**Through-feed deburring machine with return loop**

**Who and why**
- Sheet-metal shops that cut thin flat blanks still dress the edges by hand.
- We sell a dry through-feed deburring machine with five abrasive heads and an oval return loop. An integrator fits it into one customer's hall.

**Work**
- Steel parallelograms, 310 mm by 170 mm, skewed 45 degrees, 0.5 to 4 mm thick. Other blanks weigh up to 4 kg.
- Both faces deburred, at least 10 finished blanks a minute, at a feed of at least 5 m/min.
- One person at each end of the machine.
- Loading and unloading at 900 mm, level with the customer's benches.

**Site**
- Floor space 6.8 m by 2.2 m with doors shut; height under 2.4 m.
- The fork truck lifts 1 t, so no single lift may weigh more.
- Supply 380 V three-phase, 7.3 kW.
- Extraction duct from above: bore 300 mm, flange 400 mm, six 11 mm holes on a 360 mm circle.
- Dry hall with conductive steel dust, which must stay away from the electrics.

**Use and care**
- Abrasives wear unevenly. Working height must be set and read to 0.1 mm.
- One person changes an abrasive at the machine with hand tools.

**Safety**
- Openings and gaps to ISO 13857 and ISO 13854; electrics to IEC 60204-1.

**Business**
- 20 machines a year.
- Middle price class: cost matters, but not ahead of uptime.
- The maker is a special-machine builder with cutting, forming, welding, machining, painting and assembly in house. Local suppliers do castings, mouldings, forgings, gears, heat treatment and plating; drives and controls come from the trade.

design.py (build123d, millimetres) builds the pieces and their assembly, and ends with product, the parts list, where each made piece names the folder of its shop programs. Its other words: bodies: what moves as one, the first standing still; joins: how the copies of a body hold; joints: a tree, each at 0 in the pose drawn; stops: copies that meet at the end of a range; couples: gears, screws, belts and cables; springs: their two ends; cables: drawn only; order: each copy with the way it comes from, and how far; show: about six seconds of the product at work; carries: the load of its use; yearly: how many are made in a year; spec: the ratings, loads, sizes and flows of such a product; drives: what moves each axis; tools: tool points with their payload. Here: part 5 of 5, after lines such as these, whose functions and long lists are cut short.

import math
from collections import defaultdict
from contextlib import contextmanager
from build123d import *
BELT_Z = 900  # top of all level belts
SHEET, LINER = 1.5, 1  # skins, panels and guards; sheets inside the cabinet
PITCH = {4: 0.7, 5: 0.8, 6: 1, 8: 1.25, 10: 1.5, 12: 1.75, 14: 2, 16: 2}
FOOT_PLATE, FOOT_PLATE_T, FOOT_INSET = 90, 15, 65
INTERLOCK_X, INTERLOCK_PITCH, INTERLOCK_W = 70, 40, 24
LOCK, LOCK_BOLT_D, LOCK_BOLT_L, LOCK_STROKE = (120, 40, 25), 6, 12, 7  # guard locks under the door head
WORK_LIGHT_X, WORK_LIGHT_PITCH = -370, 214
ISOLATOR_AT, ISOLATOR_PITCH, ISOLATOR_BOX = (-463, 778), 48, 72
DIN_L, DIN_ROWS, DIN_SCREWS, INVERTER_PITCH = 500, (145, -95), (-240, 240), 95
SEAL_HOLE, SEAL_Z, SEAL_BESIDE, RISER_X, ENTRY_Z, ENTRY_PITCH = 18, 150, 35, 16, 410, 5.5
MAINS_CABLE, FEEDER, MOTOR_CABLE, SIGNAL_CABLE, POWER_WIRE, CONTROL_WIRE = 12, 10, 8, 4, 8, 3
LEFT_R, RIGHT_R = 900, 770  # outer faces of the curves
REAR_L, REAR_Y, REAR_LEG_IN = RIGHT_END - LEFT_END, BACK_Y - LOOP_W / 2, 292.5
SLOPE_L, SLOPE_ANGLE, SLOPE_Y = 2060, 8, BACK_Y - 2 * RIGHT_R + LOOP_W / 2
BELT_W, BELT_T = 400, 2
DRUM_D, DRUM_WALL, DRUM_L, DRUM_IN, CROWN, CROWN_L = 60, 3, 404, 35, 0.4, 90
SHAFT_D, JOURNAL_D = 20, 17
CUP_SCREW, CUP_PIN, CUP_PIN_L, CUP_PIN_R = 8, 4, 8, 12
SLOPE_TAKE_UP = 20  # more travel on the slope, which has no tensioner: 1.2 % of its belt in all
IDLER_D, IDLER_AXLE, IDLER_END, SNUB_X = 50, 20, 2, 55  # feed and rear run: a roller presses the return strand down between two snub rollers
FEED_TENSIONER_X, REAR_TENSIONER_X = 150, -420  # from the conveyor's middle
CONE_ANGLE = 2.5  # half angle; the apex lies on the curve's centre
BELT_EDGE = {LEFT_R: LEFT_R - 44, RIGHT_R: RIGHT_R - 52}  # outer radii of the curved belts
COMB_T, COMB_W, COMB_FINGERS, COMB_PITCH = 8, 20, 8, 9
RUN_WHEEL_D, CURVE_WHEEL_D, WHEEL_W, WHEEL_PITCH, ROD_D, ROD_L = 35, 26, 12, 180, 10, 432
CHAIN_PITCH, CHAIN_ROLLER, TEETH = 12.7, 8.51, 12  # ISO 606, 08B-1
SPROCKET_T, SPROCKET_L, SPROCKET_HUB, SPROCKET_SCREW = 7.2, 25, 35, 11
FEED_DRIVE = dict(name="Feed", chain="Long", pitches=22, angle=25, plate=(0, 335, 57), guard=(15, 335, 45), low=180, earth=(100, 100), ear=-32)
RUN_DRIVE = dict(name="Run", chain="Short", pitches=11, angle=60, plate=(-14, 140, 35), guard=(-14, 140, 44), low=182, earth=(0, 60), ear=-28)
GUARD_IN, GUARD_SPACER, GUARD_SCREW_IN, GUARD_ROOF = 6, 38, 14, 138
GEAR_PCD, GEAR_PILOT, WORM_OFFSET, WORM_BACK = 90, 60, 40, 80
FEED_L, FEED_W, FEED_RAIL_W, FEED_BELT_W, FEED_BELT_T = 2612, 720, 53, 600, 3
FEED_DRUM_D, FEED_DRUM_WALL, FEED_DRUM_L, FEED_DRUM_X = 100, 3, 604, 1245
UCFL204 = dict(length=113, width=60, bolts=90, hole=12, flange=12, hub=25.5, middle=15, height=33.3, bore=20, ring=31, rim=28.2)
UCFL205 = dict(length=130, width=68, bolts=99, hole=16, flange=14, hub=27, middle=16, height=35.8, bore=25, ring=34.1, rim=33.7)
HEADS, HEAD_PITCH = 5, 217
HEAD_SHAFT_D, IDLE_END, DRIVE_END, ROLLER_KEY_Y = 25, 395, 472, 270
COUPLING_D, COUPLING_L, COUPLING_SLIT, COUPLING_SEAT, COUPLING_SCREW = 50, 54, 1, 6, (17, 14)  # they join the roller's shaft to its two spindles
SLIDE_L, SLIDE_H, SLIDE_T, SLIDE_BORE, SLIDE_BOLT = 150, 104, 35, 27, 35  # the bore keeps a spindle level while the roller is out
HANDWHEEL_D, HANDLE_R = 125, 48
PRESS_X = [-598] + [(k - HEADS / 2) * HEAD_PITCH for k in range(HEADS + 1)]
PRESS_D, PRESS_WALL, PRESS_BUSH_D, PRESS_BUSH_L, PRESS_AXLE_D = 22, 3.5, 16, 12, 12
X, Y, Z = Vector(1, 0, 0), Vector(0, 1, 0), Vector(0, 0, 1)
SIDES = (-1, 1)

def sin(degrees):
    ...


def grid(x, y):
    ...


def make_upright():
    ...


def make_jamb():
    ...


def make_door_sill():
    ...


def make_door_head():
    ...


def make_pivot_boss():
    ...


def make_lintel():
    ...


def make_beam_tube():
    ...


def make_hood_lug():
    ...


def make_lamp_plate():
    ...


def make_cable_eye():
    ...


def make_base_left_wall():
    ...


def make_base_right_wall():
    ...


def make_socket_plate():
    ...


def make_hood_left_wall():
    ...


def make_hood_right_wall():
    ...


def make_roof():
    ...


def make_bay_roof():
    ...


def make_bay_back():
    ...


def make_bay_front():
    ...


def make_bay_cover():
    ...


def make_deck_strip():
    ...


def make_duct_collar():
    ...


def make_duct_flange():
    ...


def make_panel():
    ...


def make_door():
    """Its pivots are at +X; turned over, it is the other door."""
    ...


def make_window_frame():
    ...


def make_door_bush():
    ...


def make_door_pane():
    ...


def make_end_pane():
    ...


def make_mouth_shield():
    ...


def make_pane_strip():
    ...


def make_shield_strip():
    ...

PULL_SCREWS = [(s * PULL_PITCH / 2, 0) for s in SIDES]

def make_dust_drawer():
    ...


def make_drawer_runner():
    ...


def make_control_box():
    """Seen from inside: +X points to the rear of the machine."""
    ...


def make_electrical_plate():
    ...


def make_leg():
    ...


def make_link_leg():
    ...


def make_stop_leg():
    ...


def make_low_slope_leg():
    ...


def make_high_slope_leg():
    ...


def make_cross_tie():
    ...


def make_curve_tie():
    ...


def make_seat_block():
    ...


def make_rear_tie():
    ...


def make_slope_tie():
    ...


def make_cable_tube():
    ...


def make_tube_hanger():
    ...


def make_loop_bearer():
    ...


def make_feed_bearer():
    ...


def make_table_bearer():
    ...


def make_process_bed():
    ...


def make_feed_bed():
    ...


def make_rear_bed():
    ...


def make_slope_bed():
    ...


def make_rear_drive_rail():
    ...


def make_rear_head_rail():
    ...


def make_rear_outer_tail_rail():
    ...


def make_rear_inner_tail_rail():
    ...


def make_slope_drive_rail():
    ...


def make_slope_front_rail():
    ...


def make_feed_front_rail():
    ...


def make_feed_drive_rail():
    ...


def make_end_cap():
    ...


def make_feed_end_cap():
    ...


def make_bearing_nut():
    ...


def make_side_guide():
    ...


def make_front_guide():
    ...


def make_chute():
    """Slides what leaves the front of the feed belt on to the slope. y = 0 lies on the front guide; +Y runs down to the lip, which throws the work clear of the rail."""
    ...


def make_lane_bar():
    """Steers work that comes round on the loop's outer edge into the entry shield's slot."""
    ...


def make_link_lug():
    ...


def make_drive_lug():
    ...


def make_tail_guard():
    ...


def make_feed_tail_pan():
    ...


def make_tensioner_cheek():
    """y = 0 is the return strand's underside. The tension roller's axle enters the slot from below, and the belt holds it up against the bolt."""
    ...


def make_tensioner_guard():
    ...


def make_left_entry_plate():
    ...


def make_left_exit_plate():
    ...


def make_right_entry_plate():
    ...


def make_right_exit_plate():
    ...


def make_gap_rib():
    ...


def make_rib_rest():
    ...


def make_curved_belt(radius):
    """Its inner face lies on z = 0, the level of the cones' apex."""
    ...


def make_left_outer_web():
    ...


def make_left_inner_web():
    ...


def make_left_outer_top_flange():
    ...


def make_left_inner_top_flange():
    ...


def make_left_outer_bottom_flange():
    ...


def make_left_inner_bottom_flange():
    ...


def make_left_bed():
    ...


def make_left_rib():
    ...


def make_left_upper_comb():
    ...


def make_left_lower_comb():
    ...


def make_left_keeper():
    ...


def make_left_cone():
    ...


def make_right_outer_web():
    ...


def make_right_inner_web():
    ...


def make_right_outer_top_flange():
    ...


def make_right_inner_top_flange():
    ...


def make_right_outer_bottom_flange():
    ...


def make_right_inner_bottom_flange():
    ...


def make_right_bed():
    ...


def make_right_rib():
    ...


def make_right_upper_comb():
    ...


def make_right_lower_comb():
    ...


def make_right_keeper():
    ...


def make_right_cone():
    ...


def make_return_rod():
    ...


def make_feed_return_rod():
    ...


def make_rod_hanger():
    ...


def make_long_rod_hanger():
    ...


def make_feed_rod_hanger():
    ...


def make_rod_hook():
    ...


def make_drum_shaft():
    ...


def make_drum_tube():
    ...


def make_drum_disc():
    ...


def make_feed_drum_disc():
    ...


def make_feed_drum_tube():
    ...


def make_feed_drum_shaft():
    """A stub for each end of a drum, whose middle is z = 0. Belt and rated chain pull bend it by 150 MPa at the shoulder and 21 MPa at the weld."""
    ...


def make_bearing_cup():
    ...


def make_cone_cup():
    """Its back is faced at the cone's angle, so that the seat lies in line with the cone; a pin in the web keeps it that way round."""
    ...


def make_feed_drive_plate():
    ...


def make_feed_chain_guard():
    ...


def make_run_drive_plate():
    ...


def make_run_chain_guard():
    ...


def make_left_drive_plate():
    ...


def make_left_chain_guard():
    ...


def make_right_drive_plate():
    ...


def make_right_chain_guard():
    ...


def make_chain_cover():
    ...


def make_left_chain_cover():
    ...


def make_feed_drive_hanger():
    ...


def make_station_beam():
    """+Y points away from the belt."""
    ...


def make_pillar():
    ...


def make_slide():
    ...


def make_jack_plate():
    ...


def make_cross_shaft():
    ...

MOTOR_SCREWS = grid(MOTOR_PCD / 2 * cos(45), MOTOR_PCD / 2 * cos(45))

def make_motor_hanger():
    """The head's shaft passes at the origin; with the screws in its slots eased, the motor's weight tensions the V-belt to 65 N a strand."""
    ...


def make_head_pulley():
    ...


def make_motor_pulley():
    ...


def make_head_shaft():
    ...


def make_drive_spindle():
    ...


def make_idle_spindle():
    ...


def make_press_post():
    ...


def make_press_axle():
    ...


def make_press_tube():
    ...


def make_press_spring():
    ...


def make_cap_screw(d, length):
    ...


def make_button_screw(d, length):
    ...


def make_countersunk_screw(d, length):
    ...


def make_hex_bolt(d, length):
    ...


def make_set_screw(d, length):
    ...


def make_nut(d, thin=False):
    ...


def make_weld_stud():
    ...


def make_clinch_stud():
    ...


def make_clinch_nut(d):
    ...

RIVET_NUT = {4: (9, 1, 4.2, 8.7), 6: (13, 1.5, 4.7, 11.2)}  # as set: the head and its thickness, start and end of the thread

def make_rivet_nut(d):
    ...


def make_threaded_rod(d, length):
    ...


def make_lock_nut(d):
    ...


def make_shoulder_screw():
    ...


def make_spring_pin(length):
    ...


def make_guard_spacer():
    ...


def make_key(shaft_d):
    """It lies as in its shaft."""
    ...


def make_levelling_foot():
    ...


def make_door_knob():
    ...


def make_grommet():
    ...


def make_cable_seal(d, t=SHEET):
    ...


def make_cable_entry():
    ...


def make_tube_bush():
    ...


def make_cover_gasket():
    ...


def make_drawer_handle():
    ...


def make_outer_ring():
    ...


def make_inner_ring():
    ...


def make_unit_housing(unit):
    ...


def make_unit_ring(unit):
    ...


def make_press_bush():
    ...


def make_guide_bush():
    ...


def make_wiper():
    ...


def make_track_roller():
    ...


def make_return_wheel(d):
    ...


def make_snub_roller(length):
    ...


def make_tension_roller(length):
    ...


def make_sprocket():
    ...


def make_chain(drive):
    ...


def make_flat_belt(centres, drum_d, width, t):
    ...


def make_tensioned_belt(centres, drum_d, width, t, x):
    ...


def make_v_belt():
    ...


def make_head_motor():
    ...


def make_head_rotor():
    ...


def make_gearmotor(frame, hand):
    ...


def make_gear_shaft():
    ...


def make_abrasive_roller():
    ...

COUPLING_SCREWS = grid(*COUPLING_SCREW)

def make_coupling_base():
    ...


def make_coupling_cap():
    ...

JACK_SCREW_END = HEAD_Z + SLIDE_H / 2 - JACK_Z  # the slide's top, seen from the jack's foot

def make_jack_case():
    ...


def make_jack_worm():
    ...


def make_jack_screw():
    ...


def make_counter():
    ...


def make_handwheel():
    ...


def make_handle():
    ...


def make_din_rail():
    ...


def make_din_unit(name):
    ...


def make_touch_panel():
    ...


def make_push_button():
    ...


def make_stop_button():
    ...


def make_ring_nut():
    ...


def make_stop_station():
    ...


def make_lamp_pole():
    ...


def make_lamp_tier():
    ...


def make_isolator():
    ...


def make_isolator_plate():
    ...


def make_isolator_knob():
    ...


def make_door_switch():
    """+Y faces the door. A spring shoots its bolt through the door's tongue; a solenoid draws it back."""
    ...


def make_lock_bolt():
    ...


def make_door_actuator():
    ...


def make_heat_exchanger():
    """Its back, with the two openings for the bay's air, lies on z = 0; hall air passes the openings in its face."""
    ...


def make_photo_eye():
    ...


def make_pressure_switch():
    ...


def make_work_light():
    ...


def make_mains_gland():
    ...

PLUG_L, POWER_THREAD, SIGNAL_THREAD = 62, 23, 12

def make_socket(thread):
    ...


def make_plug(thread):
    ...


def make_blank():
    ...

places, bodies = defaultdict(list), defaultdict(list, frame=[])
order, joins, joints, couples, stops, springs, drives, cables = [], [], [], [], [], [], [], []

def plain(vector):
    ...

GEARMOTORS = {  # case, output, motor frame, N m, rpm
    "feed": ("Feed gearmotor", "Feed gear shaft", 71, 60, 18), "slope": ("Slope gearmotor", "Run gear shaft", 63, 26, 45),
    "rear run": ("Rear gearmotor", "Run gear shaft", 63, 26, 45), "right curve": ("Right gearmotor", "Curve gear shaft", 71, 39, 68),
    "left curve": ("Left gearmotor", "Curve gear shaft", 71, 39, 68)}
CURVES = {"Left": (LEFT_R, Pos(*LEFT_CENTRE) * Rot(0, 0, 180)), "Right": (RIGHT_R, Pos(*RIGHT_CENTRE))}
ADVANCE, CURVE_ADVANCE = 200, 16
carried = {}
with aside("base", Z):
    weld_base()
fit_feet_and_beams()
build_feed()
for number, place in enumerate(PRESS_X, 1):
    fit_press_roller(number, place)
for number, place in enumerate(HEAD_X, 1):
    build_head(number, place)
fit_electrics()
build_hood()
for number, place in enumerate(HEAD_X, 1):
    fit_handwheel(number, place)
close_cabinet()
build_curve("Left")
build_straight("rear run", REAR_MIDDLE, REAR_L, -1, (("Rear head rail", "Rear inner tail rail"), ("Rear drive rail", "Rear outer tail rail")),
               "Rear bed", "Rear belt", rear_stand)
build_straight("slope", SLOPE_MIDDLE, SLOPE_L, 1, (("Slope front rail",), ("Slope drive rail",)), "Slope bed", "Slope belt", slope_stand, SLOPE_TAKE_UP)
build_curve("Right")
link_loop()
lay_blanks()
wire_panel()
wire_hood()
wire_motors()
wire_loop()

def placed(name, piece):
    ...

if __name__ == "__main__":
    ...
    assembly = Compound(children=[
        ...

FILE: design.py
        *placed("Bay roof", make_bay_roof()),  # Bay roof
        *placed("Bay back", make_bay_back()),  # Bay back
        *placed("Bay front", make_bay_front()),  # Bay front
        *placed("Upright", make_upright()),  # Upright
        *placed("Beam tube", make_beam_tube()),  # Beam tube
        *placed("Drawer runner", make_drawer_runner()),  # Drawer runner
        *placed("Deck strip", make_deck_strip()),  # Deck strip
        *placed("Base left wall", make_base_left_wall()),  # Base left wall
        *placed("Base right wall", make_base_right_wall()),  # Base right wall
        *placed("Socket plate", make_socket_plate()),  # Socket plate
        *placed("Levelling foot", make_levelling_foot()),  # Levelling foot
        *placed("Nut M16", make_nut(16)),  # Nut M16
        *placed("Station beam", make_station_beam()),  # Station beam
        *placed("Press post", make_press_post()),  # Press post
        *placed("Pillar", make_pillar()),  # Pillar
        *placed("Cap screw M10x30", make_cap_screw(10, 30)),  # Cap screw M10x30
        *placed("Cap screw M10x16", make_cap_screw(10, 16)),  # Cap screw M10x16
        *placed("Cable seal 4", make_cable_seal(SIGNAL_CABLE)),  # Cable seal 4
        *placed("Cable seal 8", make_cable_seal(MOTOR_CABLE)),  # Cable seal 8
        *placed("Cable seal 10", make_cable_seal(FEEDER)),  # Cable seal 10
        *placed("Cable seal 12", make_cable_seal(MAINS_CABLE)),  # Cable seal 12
        *placed("Cable entry", make_cable_entry()),  # Cable entry
        *placed("Blanking plug", make_cable_seal(0, LINER)),  # Blanking plug
        *placed("Heat exchanger", make_heat_exchanger()),  # Heat exchanger
        *placed("Electrical plate", make_electrical_plate()),  # Electrical plate
        *placed("Clinch nut M5", make_clinch_nut(5)),  # Clinch nut M5
        *placed("DIN rail", make_din_rail()),  # DIN rail
        *placed("Button screw M5x8", make_button_screw(5, 8)),  # Button screw M5x8
        *placed("Main breaker", make_din_unit("Main breaker")),  # Main breaker
        *placed("Branch breaker", make_din_unit("Branch breaker")),  # Branch breaker
        *placed("Control breaker", make_din_unit("Control breaker")),  # Control breaker
        *placed("Power supply", make_din_unit("Power supply")),  # Power supply
        *placed("Contactor", make_din_unit("Contactor")),  # Contactor
        *placed("Terminal row", make_din_unit("Terminal row")),  # Terminal row
        *placed("PLC", make_din_unit("PLC")),  # PLC
        *placed("Safety relay", make_din_unit("Safety relay")),  # Safety relay
        *placed("Button screw M6x10", make_button_screw(6, 10)),  # Button screw M6x10
        *placed("Inverter", make_din_unit("Inverter")),  # Inverter
        *placed("Isolator", make_isolator()),  # Isolator
        *placed("Isolator plate", make_isolator_plate()),  # Isolator plate
        *placed("Isolator knob", make_isolator_knob()),  # Isolator knob
        *placed("Button screw M4x16", make_button_screw(4, 16)),  # Button screw M4x16
        *placed("Button screw M6x16", make_button_screw(6, 16)),  # Button screw M6x16
        *placed("Nut M6", make_nut(6)),  # Nut M6
        *placed("Mains gland", make_mains_gland()),  # Mains gland
        *placed("Socket", make_socket(POWER_THREAD)),  # Socket
        *placed("Signal socket", make_socket(SIGNAL_THREAD)),  # Signal socket
        *placed("Plug", make_plug(POWER_THREAD)),  # Plug
        *placed("Signal plug", make_plug(SIGNAL_THREAD)),  # Signal plug
        *placed("Grommet", make_grommet()),  # Grommet
        *placed("Feed front rail", make_feed_front_rail()),  # Feed front rail
        *placed("Lane bar", make_lane_bar()),  # Lane bar
        *placed("Table bearer", make_table_bearer()),  # Table bearer
        *placed("Feed bearer", make_feed_bearer()),  # Feed bearer
        *placed("Feed drive rail", make_feed_drive_rail()),  # Feed drive rail
        *placed("Clinch nut M6", make_clinch_nut(6)),  # Clinch nut M6
        *placed("Feed bed", make_feed_bed()),  # Feed bed
        *placed("Feed drive hanger", make_feed_drive_hanger()),  # Feed drive hanger
        *placed("Feed drive plate", make_feed_drive_plate()),  # Feed drive plate
        *placed("Feed rod hanger", make_feed_rod_hanger()),  # Feed rod hanger
        *placed("Tensioner cheek", make_tensioner_cheek()),  # Tensioner cheek
        *placed("Feed tension roller", make_tension_roller(FEED_DRUM_L)),  # Feed tension roller
        *placed("Feed snub roller", make_snub_roller(FEED_DRUM_L)),  # Feed snub roller
        *placed("Button screw M8x25", make_button_screw(8, 25)),  # Button screw M8x25
        *placed("Hex bolt M8x80", make_hex_bolt(8, 80)),  # Hex bolt M8x80
        *placed("Feed return rod", make_feed_return_rod()),  # Feed return rod
        *placed("Feed tail pan", make_feed_tail_pan()),  # Feed tail pan
        *placed("Seat block", make_seat_block()),  # Seat block
        *placed("Link lug", make_link_lug()),  # Link lug
        *placed("Process bed", make_process_bed()),  # Process bed
        *placed("Countersunk screw M8x20", make_countersunk_screw(8, 20)),  # Countersunk screw M8x20
        *placed("Feed drum shaft", make_feed_drum_shaft()),  # Feed drum shaft
        *placed("Feed drum disc", make_feed_drum_disc()),  # Feed drum disc
        *placed("Feed drum tube", make_feed_drum_tube()),  # Feed drum tube
        *placed("Key 6x6x20", make_key(SHAFT_D)),  # Key 6x6x20
        *placed("Sprocket", make_sprocket()),  # Sprocket
        *placed("Set screw M6x5", make_set_screw(6, 5)),  # Set screw M6x5
        *placed("UCFL204 housing", make_unit_housing(UCFL204)),  # UCFL204 housing
        *placed("UCFL204 ring", make_unit_ring(UCFL204)),  # UCFL204 ring
        *placed("Bearing nut", make_bearing_nut()),  # Bearing nut
        *placed("Button screw M10x25", make_button_screw(10, 25)),  # Button screw M10x25
        *placed("Hex bolt M8x35", make_hex_bolt(8, 35)),  # Hex bolt M8x35
        *placed("Nut M8", make_nut(8)),  # Nut M8
        *placed("Feed belt", make_tensioned_belt(2 * FEED_DRUM_X, FEED_DRUM_D, FEED_BELT_W, FEED_BELT_T, FEED_TENSIONER_X)),  # Feed belt
        *placed("Feed end cap", make_feed_end_cap()),  # Feed end cap
        *placed("Feed gearmotor", make_gearmotor(71, -1)),  # Feed gearmotor
        *placed("Feed gear shaft", make_gear_shaft()),  # Feed gear shaft
        *placed("Button screw M8x16", make_button_screw(8, 16)),  # Button screw M8x16
        *placed("Long chain", make_chain(FEED_DRIVE)),  # Long chain
        *placed("Guard spacer", make_guard_spacer()),  # Guard spacer
        *placed("Feed chain guard", make_feed_chain_guard()),  # Feed chain guard
        *placed("Button screw M6x45", make_button_screw(6, 45)),  # Button screw M6x45
        *placed("Cap screw M6x25", make_cap_screw(6, 25)),  # Cap screw M6x25
        *placed("Press tube", make_press_tube()),  # Press tube
        *placed("Press bush", make_press_bush()),  # Press bush
        *placed("Press axle", make_press_axle()),  # Press axle
        *placed("Press spring", make_press_spring()),  # Press spring
        *placed("Threaded rod M5x80", make_threaded_rod(5, 80)),  # Threaded rod M5x80
        *placed("Lock nut M5", make_lock_nut(5)),  # Lock nut M5
        *placed("Head shaft", make_head_shaft()),  # Head shaft
        *placed("Key 8x7x25", make_key(HEAD_SHAFT_D)),  # Key 8x7x25
        *placed("Abrasive roller", make_abrasive_roller()),  # Abrasive roller
        *placed("Idle spindle", make_idle_spindle()),  # Idle spindle
        *placed("Drive spindle", make_drive_spindle()),  # Drive spindle
        *placed("Coupling base", make_coupling_base()),  # Coupling base
        *placed("Coupling cap", make_coupling_cap()),  # Coupling cap
        *placed("Cap screw M5x16", make_cap_screw(5, 16)),  # Cap screw M5x16
        *placed("UCFL205 housing", make_unit_housing(UCFL205)),  # UCFL205 housing
        *placed("UCFL205 ring", make_unit_ring(UCFL205)),  # UCFL205 ring
        *placed("Slide", make_slide()),  # Slide
        *placed("Guide bush", make_guide_bush()),  # Guide bush
        *placed("Wiper", make_wiper()),  # Wiper
        *placed("Hex bolt M10x90", make_hex_bolt(10, 90)),  # Hex bolt M10x90
        *placed("Cap screw M14x35", make_cap_screw(14, 35)),  # Cap screw M14x35
        *placed("Jack plate", make_jack_plate()),  # Jack plate
        *placed("Cap screw M8x25", make_cap_screw(8, 25)),  # Cap screw M8x25
        *placed("Cross shaft", make_cross_shaft()),  # Cross shaft
        *placed("Jack case", make_jack_case()),  # Jack case
        *placed("Jack screw", make_jack_screw()),  # Jack screw
        *placed("Jack worm", make_jack_worm()),  # Jack worm
        *placed("Spring pin", make_spring_pin(20)),  # Spring pin
        *placed("Thin nut M12", make_nut(12, thin=True)),  # Thin nut M12
        *placed("Cap screw M6x60", make_cap_screw(6, 60)),  # Cap screw M6x60
        *placed("Motor hanger", make_motor_hanger()),  # Motor hanger
        *placed("Head motor", make_head_motor()),  # Head motor
        *placed("Head rotor", make_head_rotor()),  # Head rotor
        *placed("Button screw M6x20", make_button_screw(6, 20)),  # Button screw M6x20
        *placed("Motor pulley", make_motor_pulley()),  # Motor pulley
        *placed("Set screw M6x8", make_set_screw(6, 8)),  # Set screw M6x8
        *placed("Head pulley", make_head_pulley()),  # Head pulley
        *placed("V-belt", make_v_belt()),  # V-belt
        *placed("Door sill", make_door_sill()),  # Door sill
        *placed("Door head", make_door_head()),  # Door head
        *placed("Hood lug", make_hood_lug()),  # Hood lug
        *placed("Pivot boss", make_pivot_boss()),  # Pivot boss
        *placed("Lintel", make_lintel()),  # Lintel
        *placed("Lamp plate", make_lamp_plate()),  # Lamp plate
        *placed("Weld stud", make_weld_stud()),  # Weld stud
        *placed("Cable eye", make_cable_eye()),  # Cable eye
        *placed("Jamb", make_jamb()),  # Jamb
        *placed("Hood left wall", make_hood_left_wall()),  # Hood left wall
        *placed("Hood right wall", make_hood_right_wall()),  # Hood right wall
        *placed("Clinch stud", make_clinch_stud()),  # Clinch stud
        *placed("Roof", make_roof()),  # Roof
        *placed("Duct collar", make_duct_collar()),  # Duct collar
        *placed("Duct flange", make_duct_flange()),  # Duct flange
        *placed("End pane", make_end_pane()),  # End pane
        *placed("Pane strip", make_pane_strip()),  # Pane strip
        *placed("Nut M5", make_nut(5)),  # Nut M5
        *placed("Control box", make_control_box()),  # Control box
        *placed("Touch panel", make_touch_panel()),  # Touch panel
        *placed("Green button", make_push_button()),  # Green button
        *placed("Red button", make_push_button()),  # Red button
        *placed("Stop button", make_stop_button()),  # Stop button
        *placed("Ring nut", make_ring_nut()),  # Ring nut
        *placed("Button screw M6x8", make_button_screw(6, 8)),  # Button screw M6x8
        *placed("Lamp pole", make_lamp_pole()),  # Lamp pole
        *placed("Red lamp", make_lamp_tier()),  # Red lamp
        *placed("Yellow lamp", make_lamp_tier()),  # Yellow lamp
        *placed("Green lamp", make_lamp_tier()),  # Green lamp
        *placed("Pressure switch", make_pressure_switch()),  # Pressure switch
        *placed("Nut M10", make_nut(10)),  # Nut M10
        *placed("Rivet nut M6", make_rivet_nut(6)),  # Rivet nut M6
        *placed("Mouth shield", make_mouth_shield()),  # Mouth shield
        *placed("Shield strip", make_shield_strip()),  # Shield strip
        *placed("Rivet nut M4", make_rivet_nut(4)),  # Rivet nut M4
        *placed("Photo eye", make_photo_eye()),  # Photo eye
        *placed("Button screw M4x20", make_button_screw(4, 20)),  # Button screw M4x20
        *placed("Door switch", make_door_switch()),  # Door switch
        *placed("Lock bolt", make_lock_bolt()),  # Lock bolt
        *placed("Cap screw M4x35", make_cap_screw(4, 35)),  # Cap screw M4x35
        *placed("Work light", make_work_light()),  # Work light
        *placed("Cap screw M8x20", make_cap_screw(8, 20)),  # Cap screw M8x20
        *placed("Counter", make_counter()),  # Counter
        *placed("Handwheel", make_handwheel()),  # Handwheel
        *placed("Handle", make_handle()),  # Handle
        *placed("Cover gasket", make_cover_gasket()),  # Cover gasket
        *placed("Bay cover", make_bay_cover()),  # Bay cover
        *placed("Drawer handle", make_drawer_handle()),  # Drawer handle
        *placed("Dust drawer", make_dust_drawer()),  # Dust drawer
        *placed("Door", make_door()),  # Door
        *placed("Window frame", make_window_frame()),  # Window frame
        *placed("Door bush", make_door_bush()),  # Door bush
        *placed("Door pane", make_door_pane()),  # Door pane
        *placed("Door actuator", make_door_actuator()),  # Door actuator
        *placed("Button screw M4x10", make_button_screw(4, 10)),  # Button screw M4x10
        *placed("Shoulder screw", make_shoulder_screw()),  # Shoulder screw
        *placed("Door knob", make_door_knob()),  # Door knob
        *placed("Panel", make_panel()),  # Panel
        *placed("Left outer bottom flange", make_left_outer_bottom_flange()),  # Left outer bottom flange
        *placed("Left outer web", make_left_outer_web()),  # Left outer web
        *placed("Left lower comb", make_left_lower_comb()),  # Left lower comb
        *placed("Left rib", make_left_rib()),  # Left rib
        *placed("Left upper comb", make_left_upper_comb()),  # Left upper comb
        *placed("Left inner web", make_left_inner_web()),  # Left inner web
        *placed("Left inner bottom flange", make_left_inner_bottom_flange()),  # Left inner bottom flange
        *placed("Left keeper", make_left_keeper()),  # Left keeper
        *placed("Left outer top flange", make_left_outer_top_flange()),  # Left outer top flange
        *placed("Left inner top flange", make_left_inner_top_flange()),  # Left inner top flange
        *placed("Left bed", make_left_bed()),  # Left bed
        *placed("Rod hook", make_rod_hook()),  # Rod hook
        *placed("Long rod hanger", make_long_rod_hanger()),  # Long rod hanger
        *placed("Link leg", make_link_leg()),  # Link leg
        *placed("Stop leg", make_stop_leg()),  # Stop leg
        *placed("Cross tie", make_cross_tie()),  # Cross tie
        *placed("Curve tie", make_curve_tie()),  # Curve tie
        *placed("Rib rest", make_rib_rest()),  # Rib rest
        *placed("Left chain cover", make_left_chain_cover()),  # Left chain cover
        *placed("Cap screw M6x30", make_cap_screw(6, 30)),  # Cap screw M6x30
        *placed("Leg", make_leg()),  # Leg
        *placed("Left drive plate", make_left_drive_plate()),  # Left drive plate
        *placed("Track roller", make_track_roller()),  # Track roller
        *placed("Left cone", make_left_cone()),  # Left cone
        *placed("Bearing inner ring", make_inner_ring()),  # Bearing inner ring
        *placed("Bearing outer ring", make_outer_ring()),  # Bearing outer ring
        *placed("Bearing cup", make_bearing_cup()),  # Bearing cup
        *placed("Cone cup", make_cone_cup()),  # Cone cup
        *placed("Cup pin", make_spring_pin(CUP_PIN_L)),  # Cup pin
        *placed("Button screw M8x10", make_button_screw(8, 10)),  # Button screw M8x10
        *placed("Return rod", make_return_rod()),  # Return rod
        *placed("Curve wheel", make_return_wheel(CURVE_WHEEL_D)),  # Curve wheel
        *placed("Left belt", make_curved_belt(LEFT_R)),  # Left belt
        *placed("Left entry plate", make_left_entry_plate()),  # Left entry plate
        *placed("Left exit plate", make_left_exit_plate()),  # Left exit plate
        *placed("Gap rib", make_gap_rib()),  # Gap rib
        *placed("Stop station", make_stop_station()),  # Stop station
        *placed("Station button", make_stop_button()),  # Station button
        *placed("Button screw M4x12", make_button_screw(4, 12)),  # Button screw M4x12
        *placed("Rear head rail", make_rear_head_rail()),  # Rear head rail
        *placed("Rear inner tail rail", make_rear_inner_tail_rail()),  # Rear inner tail rail
        *placed("Loop bearer", make_loop_bearer()),  # Loop bearer
        *placed("Rear drive rail", make_rear_drive_rail()),  # Rear drive rail
        *placed("Rear outer tail rail", make_rear_outer_tail_rail()),  # Rear outer tail rail
        *placed("Run drive plate", make_run_drive_plate()),  # Run drive plate
        *placed("Rear bed", make_rear_bed()),  # Rear bed
        *placed("Rod hanger", make_rod_hanger()),  # Rod hanger
        *placed("Rear tie", make_rear_tie()),  # Rear tie
        *placed("Tube hanger", make_tube_hanger()),  # Tube hanger
        *placed("Cable tube", make_cable_tube()),  # Cable tube
        *placed("Tube bush", make_tube_bush()),  # Tube bush
        *placed("Chain cover", make_chain_cover()),  # Chain cover
        *placed("Drive lug", make_drive_lug()),  # Drive lug
        *placed("Rear tension roller", make_tension_roller(DRUM_L)),  # Rear tension roller
        *placed("Rear snub roller", make_snub_roller(DRUM_L)),  # Rear snub roller
        *placed("Tensioner guard", make_tensioner_guard()),  # Tensioner guard
        *placed("Tail guard", make_tail_guard()),  # Tail guard
        *placed("Drum shaft", make_drum_shaft()),  # Drum shaft
        *placed("Drum disc", make_drum_disc()),  # Drum disc
        *placed("Drum tube", make_drum_tube()),  # Drum tube
        *placed("Run wheel", make_return_wheel(RUN_WHEEL_D)),  # Run wheel
        *placed("Rear belt", make_tensioned_belt(REAR_L - 2 * DRUM_IN, DRUM_D, BELT_W, BELT_T, REAR_TENSIONER_X)),  # Rear belt
        *placed("Slope front rail", make_slope_front_rail()),  # Slope front rail
        *placed("Slope drive rail", make_slope_drive_rail()),  # Slope drive rail
        *placed("Slope bed", make_slope_bed()),  # Slope bed
        *placed("Low slope leg", make_low_slope_leg()),  # Low slope leg
        *placed("High slope leg", make_high_slope_leg()),  # High slope leg
        *placed("Slope tie", make_slope_tie()),  # Slope tie
        *placed("Side guide", make_side_guide()),  # Side guide
        *placed("Front guide", make_front_guide()),  # Front guide

        *placed("Chute", make_chute()),  # Chute
        *placed("Hex bolt M8x55", make_hex_bolt(8, 55)),  # Hex bolt M8x55
        *placed("Slope belt", make_flat_belt(SLOPE_L - 2 * DRUM_IN - SLOPE_TAKE_UP, DRUM_D, BELT_W, BELT_T)),  # Slope belt
        *placed("Right outer bottom flange", make_right_outer_bottom_flange()),  # Right outer bottom flange
        *placed("Right outer web", make_right_outer_web()),  # Right outer web
        *placed("Right lower comb", make_right_lower_comb()),  # Right lower comb
        *placed("Right rib", make_right_rib()),  # Right rib
        *placed("Right upper comb", make_right_upper_comb()),  # Right upper comb
        *placed("Right inner web", make_right_inner_web()),  # Right inner web
        *placed("Right inner bottom flange", make_right_inner_bottom_flange()),  # Right inner bottom flange
        *placed("Right keeper", make_right_keeper()),  # Right keeper
        *placed("Right outer top flange", make_right_outer_top_flange()),  # Right outer top flange
        *placed("Right inner top flange", make_right_inner_top_flange()),  # Right inner top flange
        *placed("Right bed", make_right_bed()),  # Right bed
        *placed("Right drive plate", make_right_drive_plate()),  # Right drive plate
        *placed("Right cone", make_right_cone()),  # Right cone
        *placed("Right belt", make_curved_belt(RIGHT_R)),  # Right belt
        *placed("Right entry plate", make_right_entry_plate()),  # Right entry plate
        *placed("Right exit plate", make_right_exit_plate()),  # Right exit plate
        *placed("Cap screw M10x12", make_cap_screw(10, 12)),  # Cap screw M10x12
        *placed("Left gearmotor", make_gearmotor(71, 1)),  # Left gearmotor
        *placed("Curve gear shaft", make_gear_shaft()),  # Curve gear shaft
        *placed("Left chain guard", make_left_chain_guard()),  # Left chain guard
        *placed("Rear gearmotor", make_gearmotor(63, 1)),  # Rear gearmotor
        *placed("Run gear shaft", make_gear_shaft()),  # Run gear shaft
        *placed("Short chain", make_chain(RUN_DRIVE)),  # Short chain
        *placed("Run chain guard", make_run_chain_guard()),  # Run chain guard
        *placed("Slope gearmotor", make_gearmotor(63, -1)),  # Slope gearmotor
        *placed("Right gearmotor", make_gearmotor(71, -1)),  # Right gearmotor
        *placed("Right chain guard", make_right_chain_guard()),  # Right chain guard
        *placed("End cap", make_end_cap()),  # End cap
        *placed("Blank", make_blank()),  # Blank
    ])

# ================================================================ parts list

WHITE, GREEN, BLACK = "#f1eff2 paint", "#10cf10 plastic", "black plastic"
pieces = {}


def made(material, finish, names, **words):
    for name in names.split(", "):
        pieces[name] = {"folder": name.lower().replace(" ", "_").replace("-", "_"), "material": material, "finish": finish, **words}


def bought(name, sold_as, material, finish, grams, *threads, **words):
    pieces[name] = {"bought": sold_as, "material": material, "finish": finish, "grams": grams, **({"threads": list(threads)} if threads else {}), **words}


def thread(male, d, start, end, pitch=None):
    start, end = [plain(Z * p if isinstance(p, (int, float)) else p) for p in (start, end)]
    return {"male": male, "d": d, "pitch": pitch or PITCH[d], "from": start, "to": end}


def tapped(d, points, start, end):
    return [thread(False, d, (x, y, start), (x, y, end)) for x, y, *_ in points]


STEEL, THIN_STEEL, FREE_STEEL = "mild steel S235", "steel DC01", "free-cutting steel 11SMnPb30"
made(STEEL, WHITE, "Post, Middle post, Upright, Jamb, Long tube, Cross tube, Floor tube, Door sill, Door head, Lintel, Beam tube, Corner tab, "
     "Hood lug, Pivot boss, Lamp plate, Socket plate, Duct collar, Duct flange, Drawer runner")
made(THIN_STEEL, WHITE, "Base left wall, Base right wall, Hood left wall, Hood right wall, Roof, Floor sheet, Bay roof, Bay back, Bay front, Bay cover, Deck strip, Cable eye, Panel, Door, Window frame, "
     "Control box, Feed chain guard, Run chain guard, Left chain guard, Right chain guard, End cap, Feed end cap, "
     "Chain cover, Left chain cover, Tail guard, Feed tail pan, Tensioner guard")
made(STEEL, WHITE, "Foot plate", threads=[thread(False, 16, 0, FOOT_PLATE_T)])
made("galvanised steel DX51D", "zinc steel", "Dust drawer, Electrical plate, Pane strip, Shield strip")
made("PC", "#3c46c8 clear", "Door pane, End pane")
made("PC", "clear", "Mouth shield")
made("brass C360", "brass", "Door bush")
made(STEEL, WHITE, "Leg, Link leg, Stop leg, Low slope leg, High slope leg, Cross tie, Rear tie, Slope tie, Cable tube, Tube hanger, Loop bearer, Feed bearer, Table bearer, Feed bed, "
     "Rear bed, Slope bed, Rear drive rail, Rear head rail, Rear outer tail rail, Rear inner tail rail, Slope drive rail, Slope front rail, Feed front rail, Feed drive rail, "
     "Side guide, Front guide, Chute, Lane bar, Link lug, Drive lug, Tapped lug, Rod hanger, Long rod hanger, Rod hook, Feed drive plate, Run drive plate, Feed drive hanger, "
     "Feed rod hanger, Tensioner cheek, Curve tie, Seat block, Rib rest")
for curve in CURVES:
    for member in ("outer web", "inner web", "outer top flange", "inner top flange", "outer bottom flange", "inner bottom flange", "bed", "rib", "upper comb", "lower comb",
                   "keeper", "drive plate"):
        made(STEEL, WHITE, f"{curve} {member}")
made(STEEL, "blackened steel", "Left entry plate, Left exit plate, Right entry plate, Right exit plate, Gap rib, Bearing nut")
made(STEEL, "zinc steel", "Process bed, Drum tube, Drum disc, Drum shaft, Feed drum tube, Feed drum disc, Return rod, Feed return rod")
made("alloy steel 42CrMo4", "zinc steel", "Feed drum shaft")  # bar that is sold quenched and tempered
made("aluminium 6061-T6", "aluminium", "Left cone, Right cone")
made(FREE_STEEL, "blackened steel", "Bearing cup, Cone cup, Head pulley, Motor pulley, Press axle")
made(STEEL, "#b9b4e6 paint", "Station beam, Press post, Jack plate, Motor hanger")
made("steel C45", "steel", "Head shaft, Drive spindle, Idle spindle")
made("steel C45", "chrome", "Pillar")
made(STEEL, "zinc steel", "Cross shaft, Press tube")
made("cast iron", "#b9b4e6 paint", "Slide", threads=[thread(False, 12, Y * SLIDE_H / 2, Y * SLIDE_BORE / 2)])
made("spring steel", "blackened steel", "Press spring")
bought("Blank", "customer's steel blank, 3 thick", "steel", "#ffd2d2 paint", 1240, prop=True)

# Screws and rods on shafts, bearings, slides and drives go in with medium-strength thread locker.
STANDARDS = {"Cap screw": "ISO4762", "Button screw": "ISO7380", "Countersunk screw": "ISO10642", "Hex bolt": "ISO4017", "Set screw": "ISO4026", "Threaded rod": "ROD",
             "Nut": "ISO4032", "Thin nut": "ISO4035", "Lock nut": "ISO7040", "Clinch nut": "CLINCH"}
for fastener in places:
    kind, _, size = fastener.rpartition(" ")
    if kind in STANDARDS:
        pieces[fastener] = {"bought": f"{STANDARDS[kind]} {size}", "finish": "zinc steel"}
pieces["Clinch stud"] = {"bought": "STUD M5x16", "finish": WHITE}
bought("Weld stud", "weld stud M5 x 16, ISO 13918 PT", "steel", "steel", 3, thread(True, 5, 16, 1))
for size, grams in ((4, 1.4), (6, 4.3)):
    bought(f"Rivet nut M{size}", f"steel rivet nut M{size} as set, for a wall of up to 3", "steel", "zinc steel", grams, thread(False, size, *[-z for z in RIVET_NUT[size][2:]]))
bought("Shoulder screw", "shoulder screw 8 x 10, M6, ISO 7379, 12.9", "steel", "blackened steel", 11, thread(True, 6, -11, 0))
bought("Spring pin", "spring pin 4 x 20, ISO 8752", "spring steel", "blackened steel", 1.3)
bought("Cup pin", "spring pin 4 x 8, ISO 8752", "spring steel", "blackened steel", 0.5)
bought("Key 6x6x20", "round-ended key 6 x 6 x 20, DIN 6885", "steel", "steel", 5)
bought("Key 8x7x25", "round-ended key 8 x 7 x 25, DIN 6885", "steel", "steel", 10)
bought("Guard spacer", f"spacer sleeve 12 x 6.4 x {GUARD_SPACER}, steel", "steel", "zinc steel", 24)
bought("Levelling foot", "levelling foot M16 x 60, base 72, 10 kN", "steel", BLACK, 260, thread(True, 16, 94, 34))
bought("Door knob", "knob 18 x 22, M5 brass insert", "PA6", BLACK, 6, thread(False, 5, 1, 18))
bought("Grommet", "open rubber grommet, hole 40, sheet 1.5", "rubber", "black rubber", 7)
for size in (SIGNAL_CABLE, MOTOR_CABLE, FEEDER, MAINS_CABLE):
    bought(f"Cable seal {size}", f"membrane grommet IP67, hole {SEAL_HOLE}, cable {size}", "rubber", "black rubber", 3)
bought("Blanking plug", f"blanking grommet IP67, hole {SEAL_HOLE}", "rubber", "black rubber", 3)
bought("Cable entry", "membrane grommet IP65 for 16 cables to 4, hole 40", "rubber", "black rubber", 12)
bought("Tube bush", "open ribbed insert for square tube 45 x 2", "LDPE", BLACK, 7)
bought("Cover gasket", "self-adhesive EPDM foam tape 16 x 3", "foam", "black rubber", 15)
bought("Drawer handle", "bow handle 10, centres 96, M5", "aluminium", "aluminium", 28, *tapped(5, PULL_SCREWS, 0, 10))

for ring, grams in (("outer", 46), ("inner", 43)):
    bought(f"Bearing {ring} ring", "self-aligning ball bearing 2203-2RS, sealed, 17 x 40 x 16", "steel", "steel", grams)
for size, unit, grams in (("UCFL204", UCFL204, (330, 105)), ("UCFL205", UCFL205, (450, 145))):
    sold_as, height = f"two-bolt flange ball bearing unit {size}, bore {unit['bore']}, sealed", unit["height"] - 4.5
    bought(f"{size} housing", sold_as, "cast iron", "#2038d0 paint", grams[0])
    bought(f"{size} ring", sold_as, "steel", "steel", grams[1], thread(False, 6, (unit["rim"] / 2, 0, height), (unit["bore"] / 2, 0, height)))
bought("Press bush", "flanged sintered bronze bush 12 x 16 x 12, flange 22 x 2", "sintered bronze", "bronze", 10)
bought("Guide bush", "dry plain bush 20 x 23 x 25, ISO 3547, PTFE lined", "steel", "bronze", 19)
bought("Wiper", "rod wiper seal 20 x 26 x 4, steel cased", "rubber NBR", "black rubber", 2)
for run, length, grams in (("Feed", FEED_DRUM_L, 3100), ("Rear", DRUM_L, 2200)):
    sold_as, end = f"belt conveyor roller {IDLER_D} x {length}, sealed bearings, 5 kN, axle {IDLER_AXLE}", length / 2 + IDLER_END
    bought(f"{run} snub roller", f"{sold_as} tapped M8", "steel", "zinc steel", grams, *[thread(False, 8, s * end, s * (end - 15)) for s in SIDES])
    bought(f"{run} tension roller", f"{sold_as} with plain ends", "steel", "zinc steel", grams + 80)
bought("Track roller", "sealed guide roller 16 x 11 on a stud M6 x 8", "steel", "steel", 16, thread(True, 6, -COMB_T, 0))
for wheel, size, grams in (("Run wheel", RUN_WHEEL_D, 55), ("Curve wheel", CURVE_WHEEL_D, 28)):
    bought(wheel, f"steel conveyor wheel {size} x 12 with sealed ball bearing, bore 10", "steel", "zinc steel", grams)
bought("Sprocket", "sprocket 08B-1, 12 teeth, bore 20 H7 with keyway, hardened teeth", "steel", "blackened steel", 160,
       thread(False, 6, (SPROCKET_HUB / 2, 0, SPROCKET_SCREW), (12.8, 0, SPROCKET_SCREW)))
for size, drive in (("Long", FEED_DRIVE), ("Short", RUN_DRIVE)):
    links = 2 * drive["pitches"] + TEETH
    bought(f"{size} chain", f"roller chain ISO 606 08B-1, {links} links", "steel", "blackened steel", 9 * links)
# The straight belts are threaded and then spliced on their frames, the curved ones bought endless. All are PVC on polyester fabric
for run, grams in (("Feed", 10800), ("Rear", 7900), ("Slope", 3800)):
    bought(f"{run} belt", f"antistatic PVC conveyor belt, green, {'600 x 3, grip top' if run == 'Feed' else '400 x 2'}, {run.lower()} length", "rubber", GREEN, grams)
for curve, grams in (("Left", 4100), ("Right", 3300)):
    bought(f"{curve} belt", f"antistatic PVC curve belt with guide bead, green, 400 x 2, 180 degrees, outer radius {BELT_EDGE[CURVES[curve][0]]}", "rubber", GREEN, grams)
bought("V-belt", "wrapped V-belt SPZ 962, 9.7 x 8", "rubber", "black rubber", 70)
for case, output, frame, torque, rpm in GEARMOTORS.values():
    sold_as = f"worm gear motor, {0.18 if frame == 63 else 0.37} kW, 230/400 V, {rpm} rpm, {torque} N m, shaft 20 with key"
    bought(case, sold_as, "aluminium", "#d8d8dc paint", 6200 if frame == 63 else 8000, *tapped(8, [p.position for p in PolarLocations(GEAR_PCD / 2, 8, 22.5)], 0, -12))
    bought(output, sold_as, "steel", "steel", 750)
HEAD_MOTOR_NAME = "three-phase motor, frame 80, face mounted, 0.75 kW, 2800 rpm, 380 V"
bought("Head motor", HEAD_MOTOR_NAME, "aluminium", "#2038d0 paint", 6400, *tapped(6, MOTOR_SCREWS, 0, -14))
bought("Head rotor", HEAD_MOTOR_NAME, "steel", "steel", 3100)
bought("Abrasive roller", "abrasive flap roller 70 x 600, bore 25 with keyway, grit 120", "phenolic laminate", "#f2706e plastic", 1900)  # cloth flaps on such a core
COUPLING_NAME = "two-piece rigid clamp coupling, bore 25, 50 x 54"
bought("Coupling base", COUPLING_NAME, "steel", "blackened steel", 290, *tapped(5, COUPLING_SCREWS, COUPLING_SLIT / 2, 15))
bought("Coupling cap", COUPLING_NAME, "steel", "blackened steel", 275)
JACK_NAME = "worm gearbox screw jack 5 kN, lead screw Tr18x4, 4:1, stroke 62, self-locking, with scraper"
bought("Jack case", JACK_NAME, "aluminium", "#2038d0 paint", 750)
bought("Jack worm", JACK_NAME, "steel", "steel", 220)
bought("Jack screw", JACK_NAME, "steel", "steel", 190, thread(True, 12, JACK_SCREW_END - 20, JACK_SCREW_END + 9))
bought("Counter", "mechanical position counter, bore 10, 1 mm a turn", "PA6", "orange plastic", 45)
bought("Handwheel", "disc handwheel 125, bore 10 H7, cross drilled", "aluminium", "#2038d0 paint", 290, thread(False, 6, (0, -HANDLE_R, 24), (0, -HANDLE_R, 13)))
bought("Handle", "revolving handle 18 x 46, M6", "bakelite", BLACK, 28, thread(True, 6, -10, 0))

bought("DIN rail", f"DIN rail 35 x 7.5, EN 60715, {DIN_L} long", "steel", "zinc steel", 175)
for unit, sold_as, grams in (("Inverter", "frequency inverter 0.75 kW, 3 x 380 V, 2.2 A, with mains filter, safe torque off and RS-485", 1000),
                             ("Main breaker", "circuit breaker 3 pole C25", 360), ("Branch breaker", "circuit breaker 3 pole C16", 360),
                             ("Control breaker", "circuit breaker 2 pole C2", 120), ("Contactor", "contactor 3 pole 32 A, coil 24 V DC, mirror contact", 535),
                             ("Power supply", "DIN rail power supply 380 V to 24 V DC, 5 A", 600), ("Safety relay", "configurable safety relay 24 V, two channels, with timed outputs", 260),
                             ("PLC", "PLC 24 V, 16 inputs, 16 outputs, RS-485", 650), ("Terminal row", "DIN rail terminal block, 24 ways, 4 mm2, 500 V 32 A", 230)):
    bought(unit, sold_as, "PC-ABS V0", "dark grey plastic" if unit in ("Inverter", "PLC") else "light grey plastic", grams)
bought("Touch panel", "HMI touch panel 7 inch, 24 V 8 W, cut-out 192 x 138", "PC-ABS V0", "#55565c plastic", 600)
for button, sold_as, colour in (("Green button", "push button 22 mm, green, 1 NO, 24 V", "green"), ("Red button", "push button 22 mm, red, 1 NC, 24 V", "red"),
                                ("Stop button", "emergency stop button 22 mm, 2 NC, 24 V, sealed contact block", "red")):
    bought(button, sold_as, "PA6", f"{colour} plastic", 45, thread(True, 22, -14, 0, 1.5))
bought("Ring nut", "lock nut M22 x 1.5, polyamide", "PA6", BLACK, 2, thread(False, 22, 0, 6, 1.5))
for part, colour, grams in (("Stop station", "yellow", 130), ("Station button", "red", 45)):
    bought(part, "emergency stop station 68 x 68, 2 NC, 24 V", "PC", f"{colour} plastic", grams)
LAMP_NAME = "LED stack light 62, three tiers on a pole, 24 V 6 W"
bought("Lamp pole", LAMP_NAME, "aluminium", "#1f8f96 paint", 190, thread(True, 22, -14, 0, 1.5))
for tier, colour in (("Red", "#c01818"), ("Yellow", "#c8b414"), ("Green", "#18b818")):
    bought(f"{tier} lamp", LAMP_NAME, "PC", f"{colour} plastic", 70)
ISOLATOR_NAME = "main switch 3 pole 32 A, 400 V, door mounted, lockable, in a dust-tight housing"
bought("Isolator", ISOLATOR_NAME, "PA6 V0", BLACK, 260, *tapped(4, grid(ISOLATOR_PITCH / 2, ISOLATOR_PITCH / 2), 0, 12))
bought("Isolator plate", ISOLATOR_NAME, "PA6 V0", "#55565c plastic", 40)
bought("Isolator knob", ISOLATOR_NAME, "PA6 V0", "red plastic", 25)
LOCK_NAME = "solenoid guard-locking safety switch 24 V 6 W, spring locked, 1000 N"
bought("Door switch", LOCK_NAME, "PA6-GF30", "yellow plastic", 190)
bought("Lock bolt", LOCK_NAME, "steel", "steel", 3)
bought("Door actuator", "tongue actuator for a guard-locking switch", "zinc", "zinc steel", 150, *tapped(4, [(s * INTERLOCK_PITCH / 2, 0) for s in SIDES], 0, 10))
bought("Photo eye", "laser distance sensor 24 V, PNP, 65 to 135 mm, repeats to 0.07 mm", "ABS", BLACK, 35)  # taught to switch 0.3 over the belt
bought("Heat exchanger", "air-to-air heat exchanger 30 W/K, 24 V 30 W, IP54, 280 x 550 x 150, with gasket", "aluminium", "#d8d8dc paint", 9000)
bought("Pressure switch", "differential air pressure switch 20-300 Pa, 24 V, M10 stem", "PA6", "light grey plastic", 90, thread(True, 10, 12, 0))
bought("Work light", "LED machine light 24 V 8 W", "aluminium", "white plastic", 280, *tapped(6, [(s * WORK_LIGHT_PITCH / 2, 0) for s in SIDES], 0, 14))
bought("Mains gland", "cable gland M20 x 1.5, cable 8-13", "PA6", "light grey plastic", 12, thread(True, 20, -9, 0, 1.5))
bought("Socket", "keyed panel socket M23, 6 poles, 630 V 20 A, M20 x 1.5 stem", "brass", "nickel", 60, thread(True, 20, -12, 0, 1.5), thread(True, 23, 18, 5, 1))
bought("Plug", "keyed cable plug M23, 6 poles, 630 V 20 A", "brass", "nickel", 120, thread(False, 23, 7, 18, 1))
bought("Signal socket", "keyed panel socket M12, 4 poles, M20 x 1.5 stem", "brass", "nickel", 40, thread(True, 20, -12, 0, 1.5), thread(True, 12, 18, 5, 1))
bought("Signal plug", "keyed cable plug M12, 4 poles", "brass", "nickel", 45, thread(False, 12, 7, 18, 1))


def turn_of(d):
    """Degrees through which a roller of this diameter turns while the work advances."""
    return round(math.degrees(2 * ADVANCE / d))


def every(name, count, value):
    return {f"{name} {n + 1}": value for n in range(count)}


CONE_TURN = round(CURVE_ADVANCE / sin(CONE_ANGLE))
RUN = {"feed": turn_of(FEED_DRUM_D + FEED_BELT_T), "slope": turn_of(DRUM_D + BELT_T), "right curve": -CONE_TURN, "rear run": -turn_of(DRUM_D + BELT_T), "left curve": CONE_TURN,
       **every("head", HEADS, -3600), **every("press roller", len(PRESS_X), -turn_of(PRESS_D)), **carried}

product = {
    "name": "Through-feed deburring machine with return loop",
    "yearly": 20,
    "pieces": pieces, "bodies": dict(bodies), "joins": joins, "joints": joints, "couples": couples, "stops": stops, "springs": springs,
    # 3 x 380 V, 25 A, 4 mm2: mains gland, isolator, main breaker, contactors 1 and 2 in series; 18 A at rated load, 27 A at peak for a minute.
    # Two branches of 16 A, 2.5 mm2, each through its breaker and terminal row 1: inverters 1 to 5 (5 A) and 6 to 10 (13 A).
    # Earth: the mains lead's core to terminal row 1; from there to the stud in the left wall, to terminal row 2 and the hood's stud, with each motor's cable to its frame,
    # and from each gearmotor to the stud on its conveyor.
    # 24 V, 5 A: main breaker, control breaker, power supply; it feeds PLC, safety relay, touch panel, lamps, sensors, guard locks and heat exchanger through terminal row 2.
    # Inverters 1 to 5 (2.2 A each) drive the feed, right curve, slope, rear run and left curve through plugs 1 to 5; inverters 6 to 10 drive heads 1 to 5; all 4 x 1.5 mm2.
    # The four stop buttons (control box, exit, and the loop's two through the signal plugs) reach the safety relay: it takes the torque off the belts at once,
    # and off the heads after their inverters have braked them for 2 s; then it drops both contactors.
    # It powers the guard locks' solenoids only 30 s after all torque is off, twice a head's free run-down, and allows torque only with both bolts shot.
    # The eyes count blanks in and out, and the exit's lights the yellow lamp to call the operator; the feed runs on until the last blank has left the heads.
    "cables": cables,
    "order": order, "drives": drives,
    "tools": [{"on": "Feed belt-1", "at": [0, 0, BELT_Z], "payload_kg": 4}],
    "carries": [{"on": ["Process bed-1"], "newtons": 600}, {"on": ["Rear bed-1", "Rear bed-2"], "newtons": 400}, {"on": ["Slope bed-1"], "newtons": 160},
                {"on": ["Left bed-1"], "newtons": 200}, {"on": ["Right bed-1"], "newtons": 200}],
    "show": [{"move": {"left lock": LOCK_STROKE, "right lock": LOCK_STROKE}, "seconds": 0.1},
             {"move": {"left door": 110, "right door": 110}, "seconds": 0.8},
             {"move": every("handwheel", HEADS, 30 * 360), "seconds": 0.8},
             {"move": every("handwheel", HEADS, 0), "seconds": 0.8},
             {"move": {"left door": 0, "right door": 0}, "seconds": 0.8},
             {"move": {"left lock": 0, "right lock": 0}, "seconds": 0.1},
             {"light": True, "seconds": 0.3},
             {"move": RUN, "seconds": 3, "steady": True}],
    "spec": {"size": [6085, 1995, 2155], "grams": 970000, "volts": 380, "watts": 7300},
}
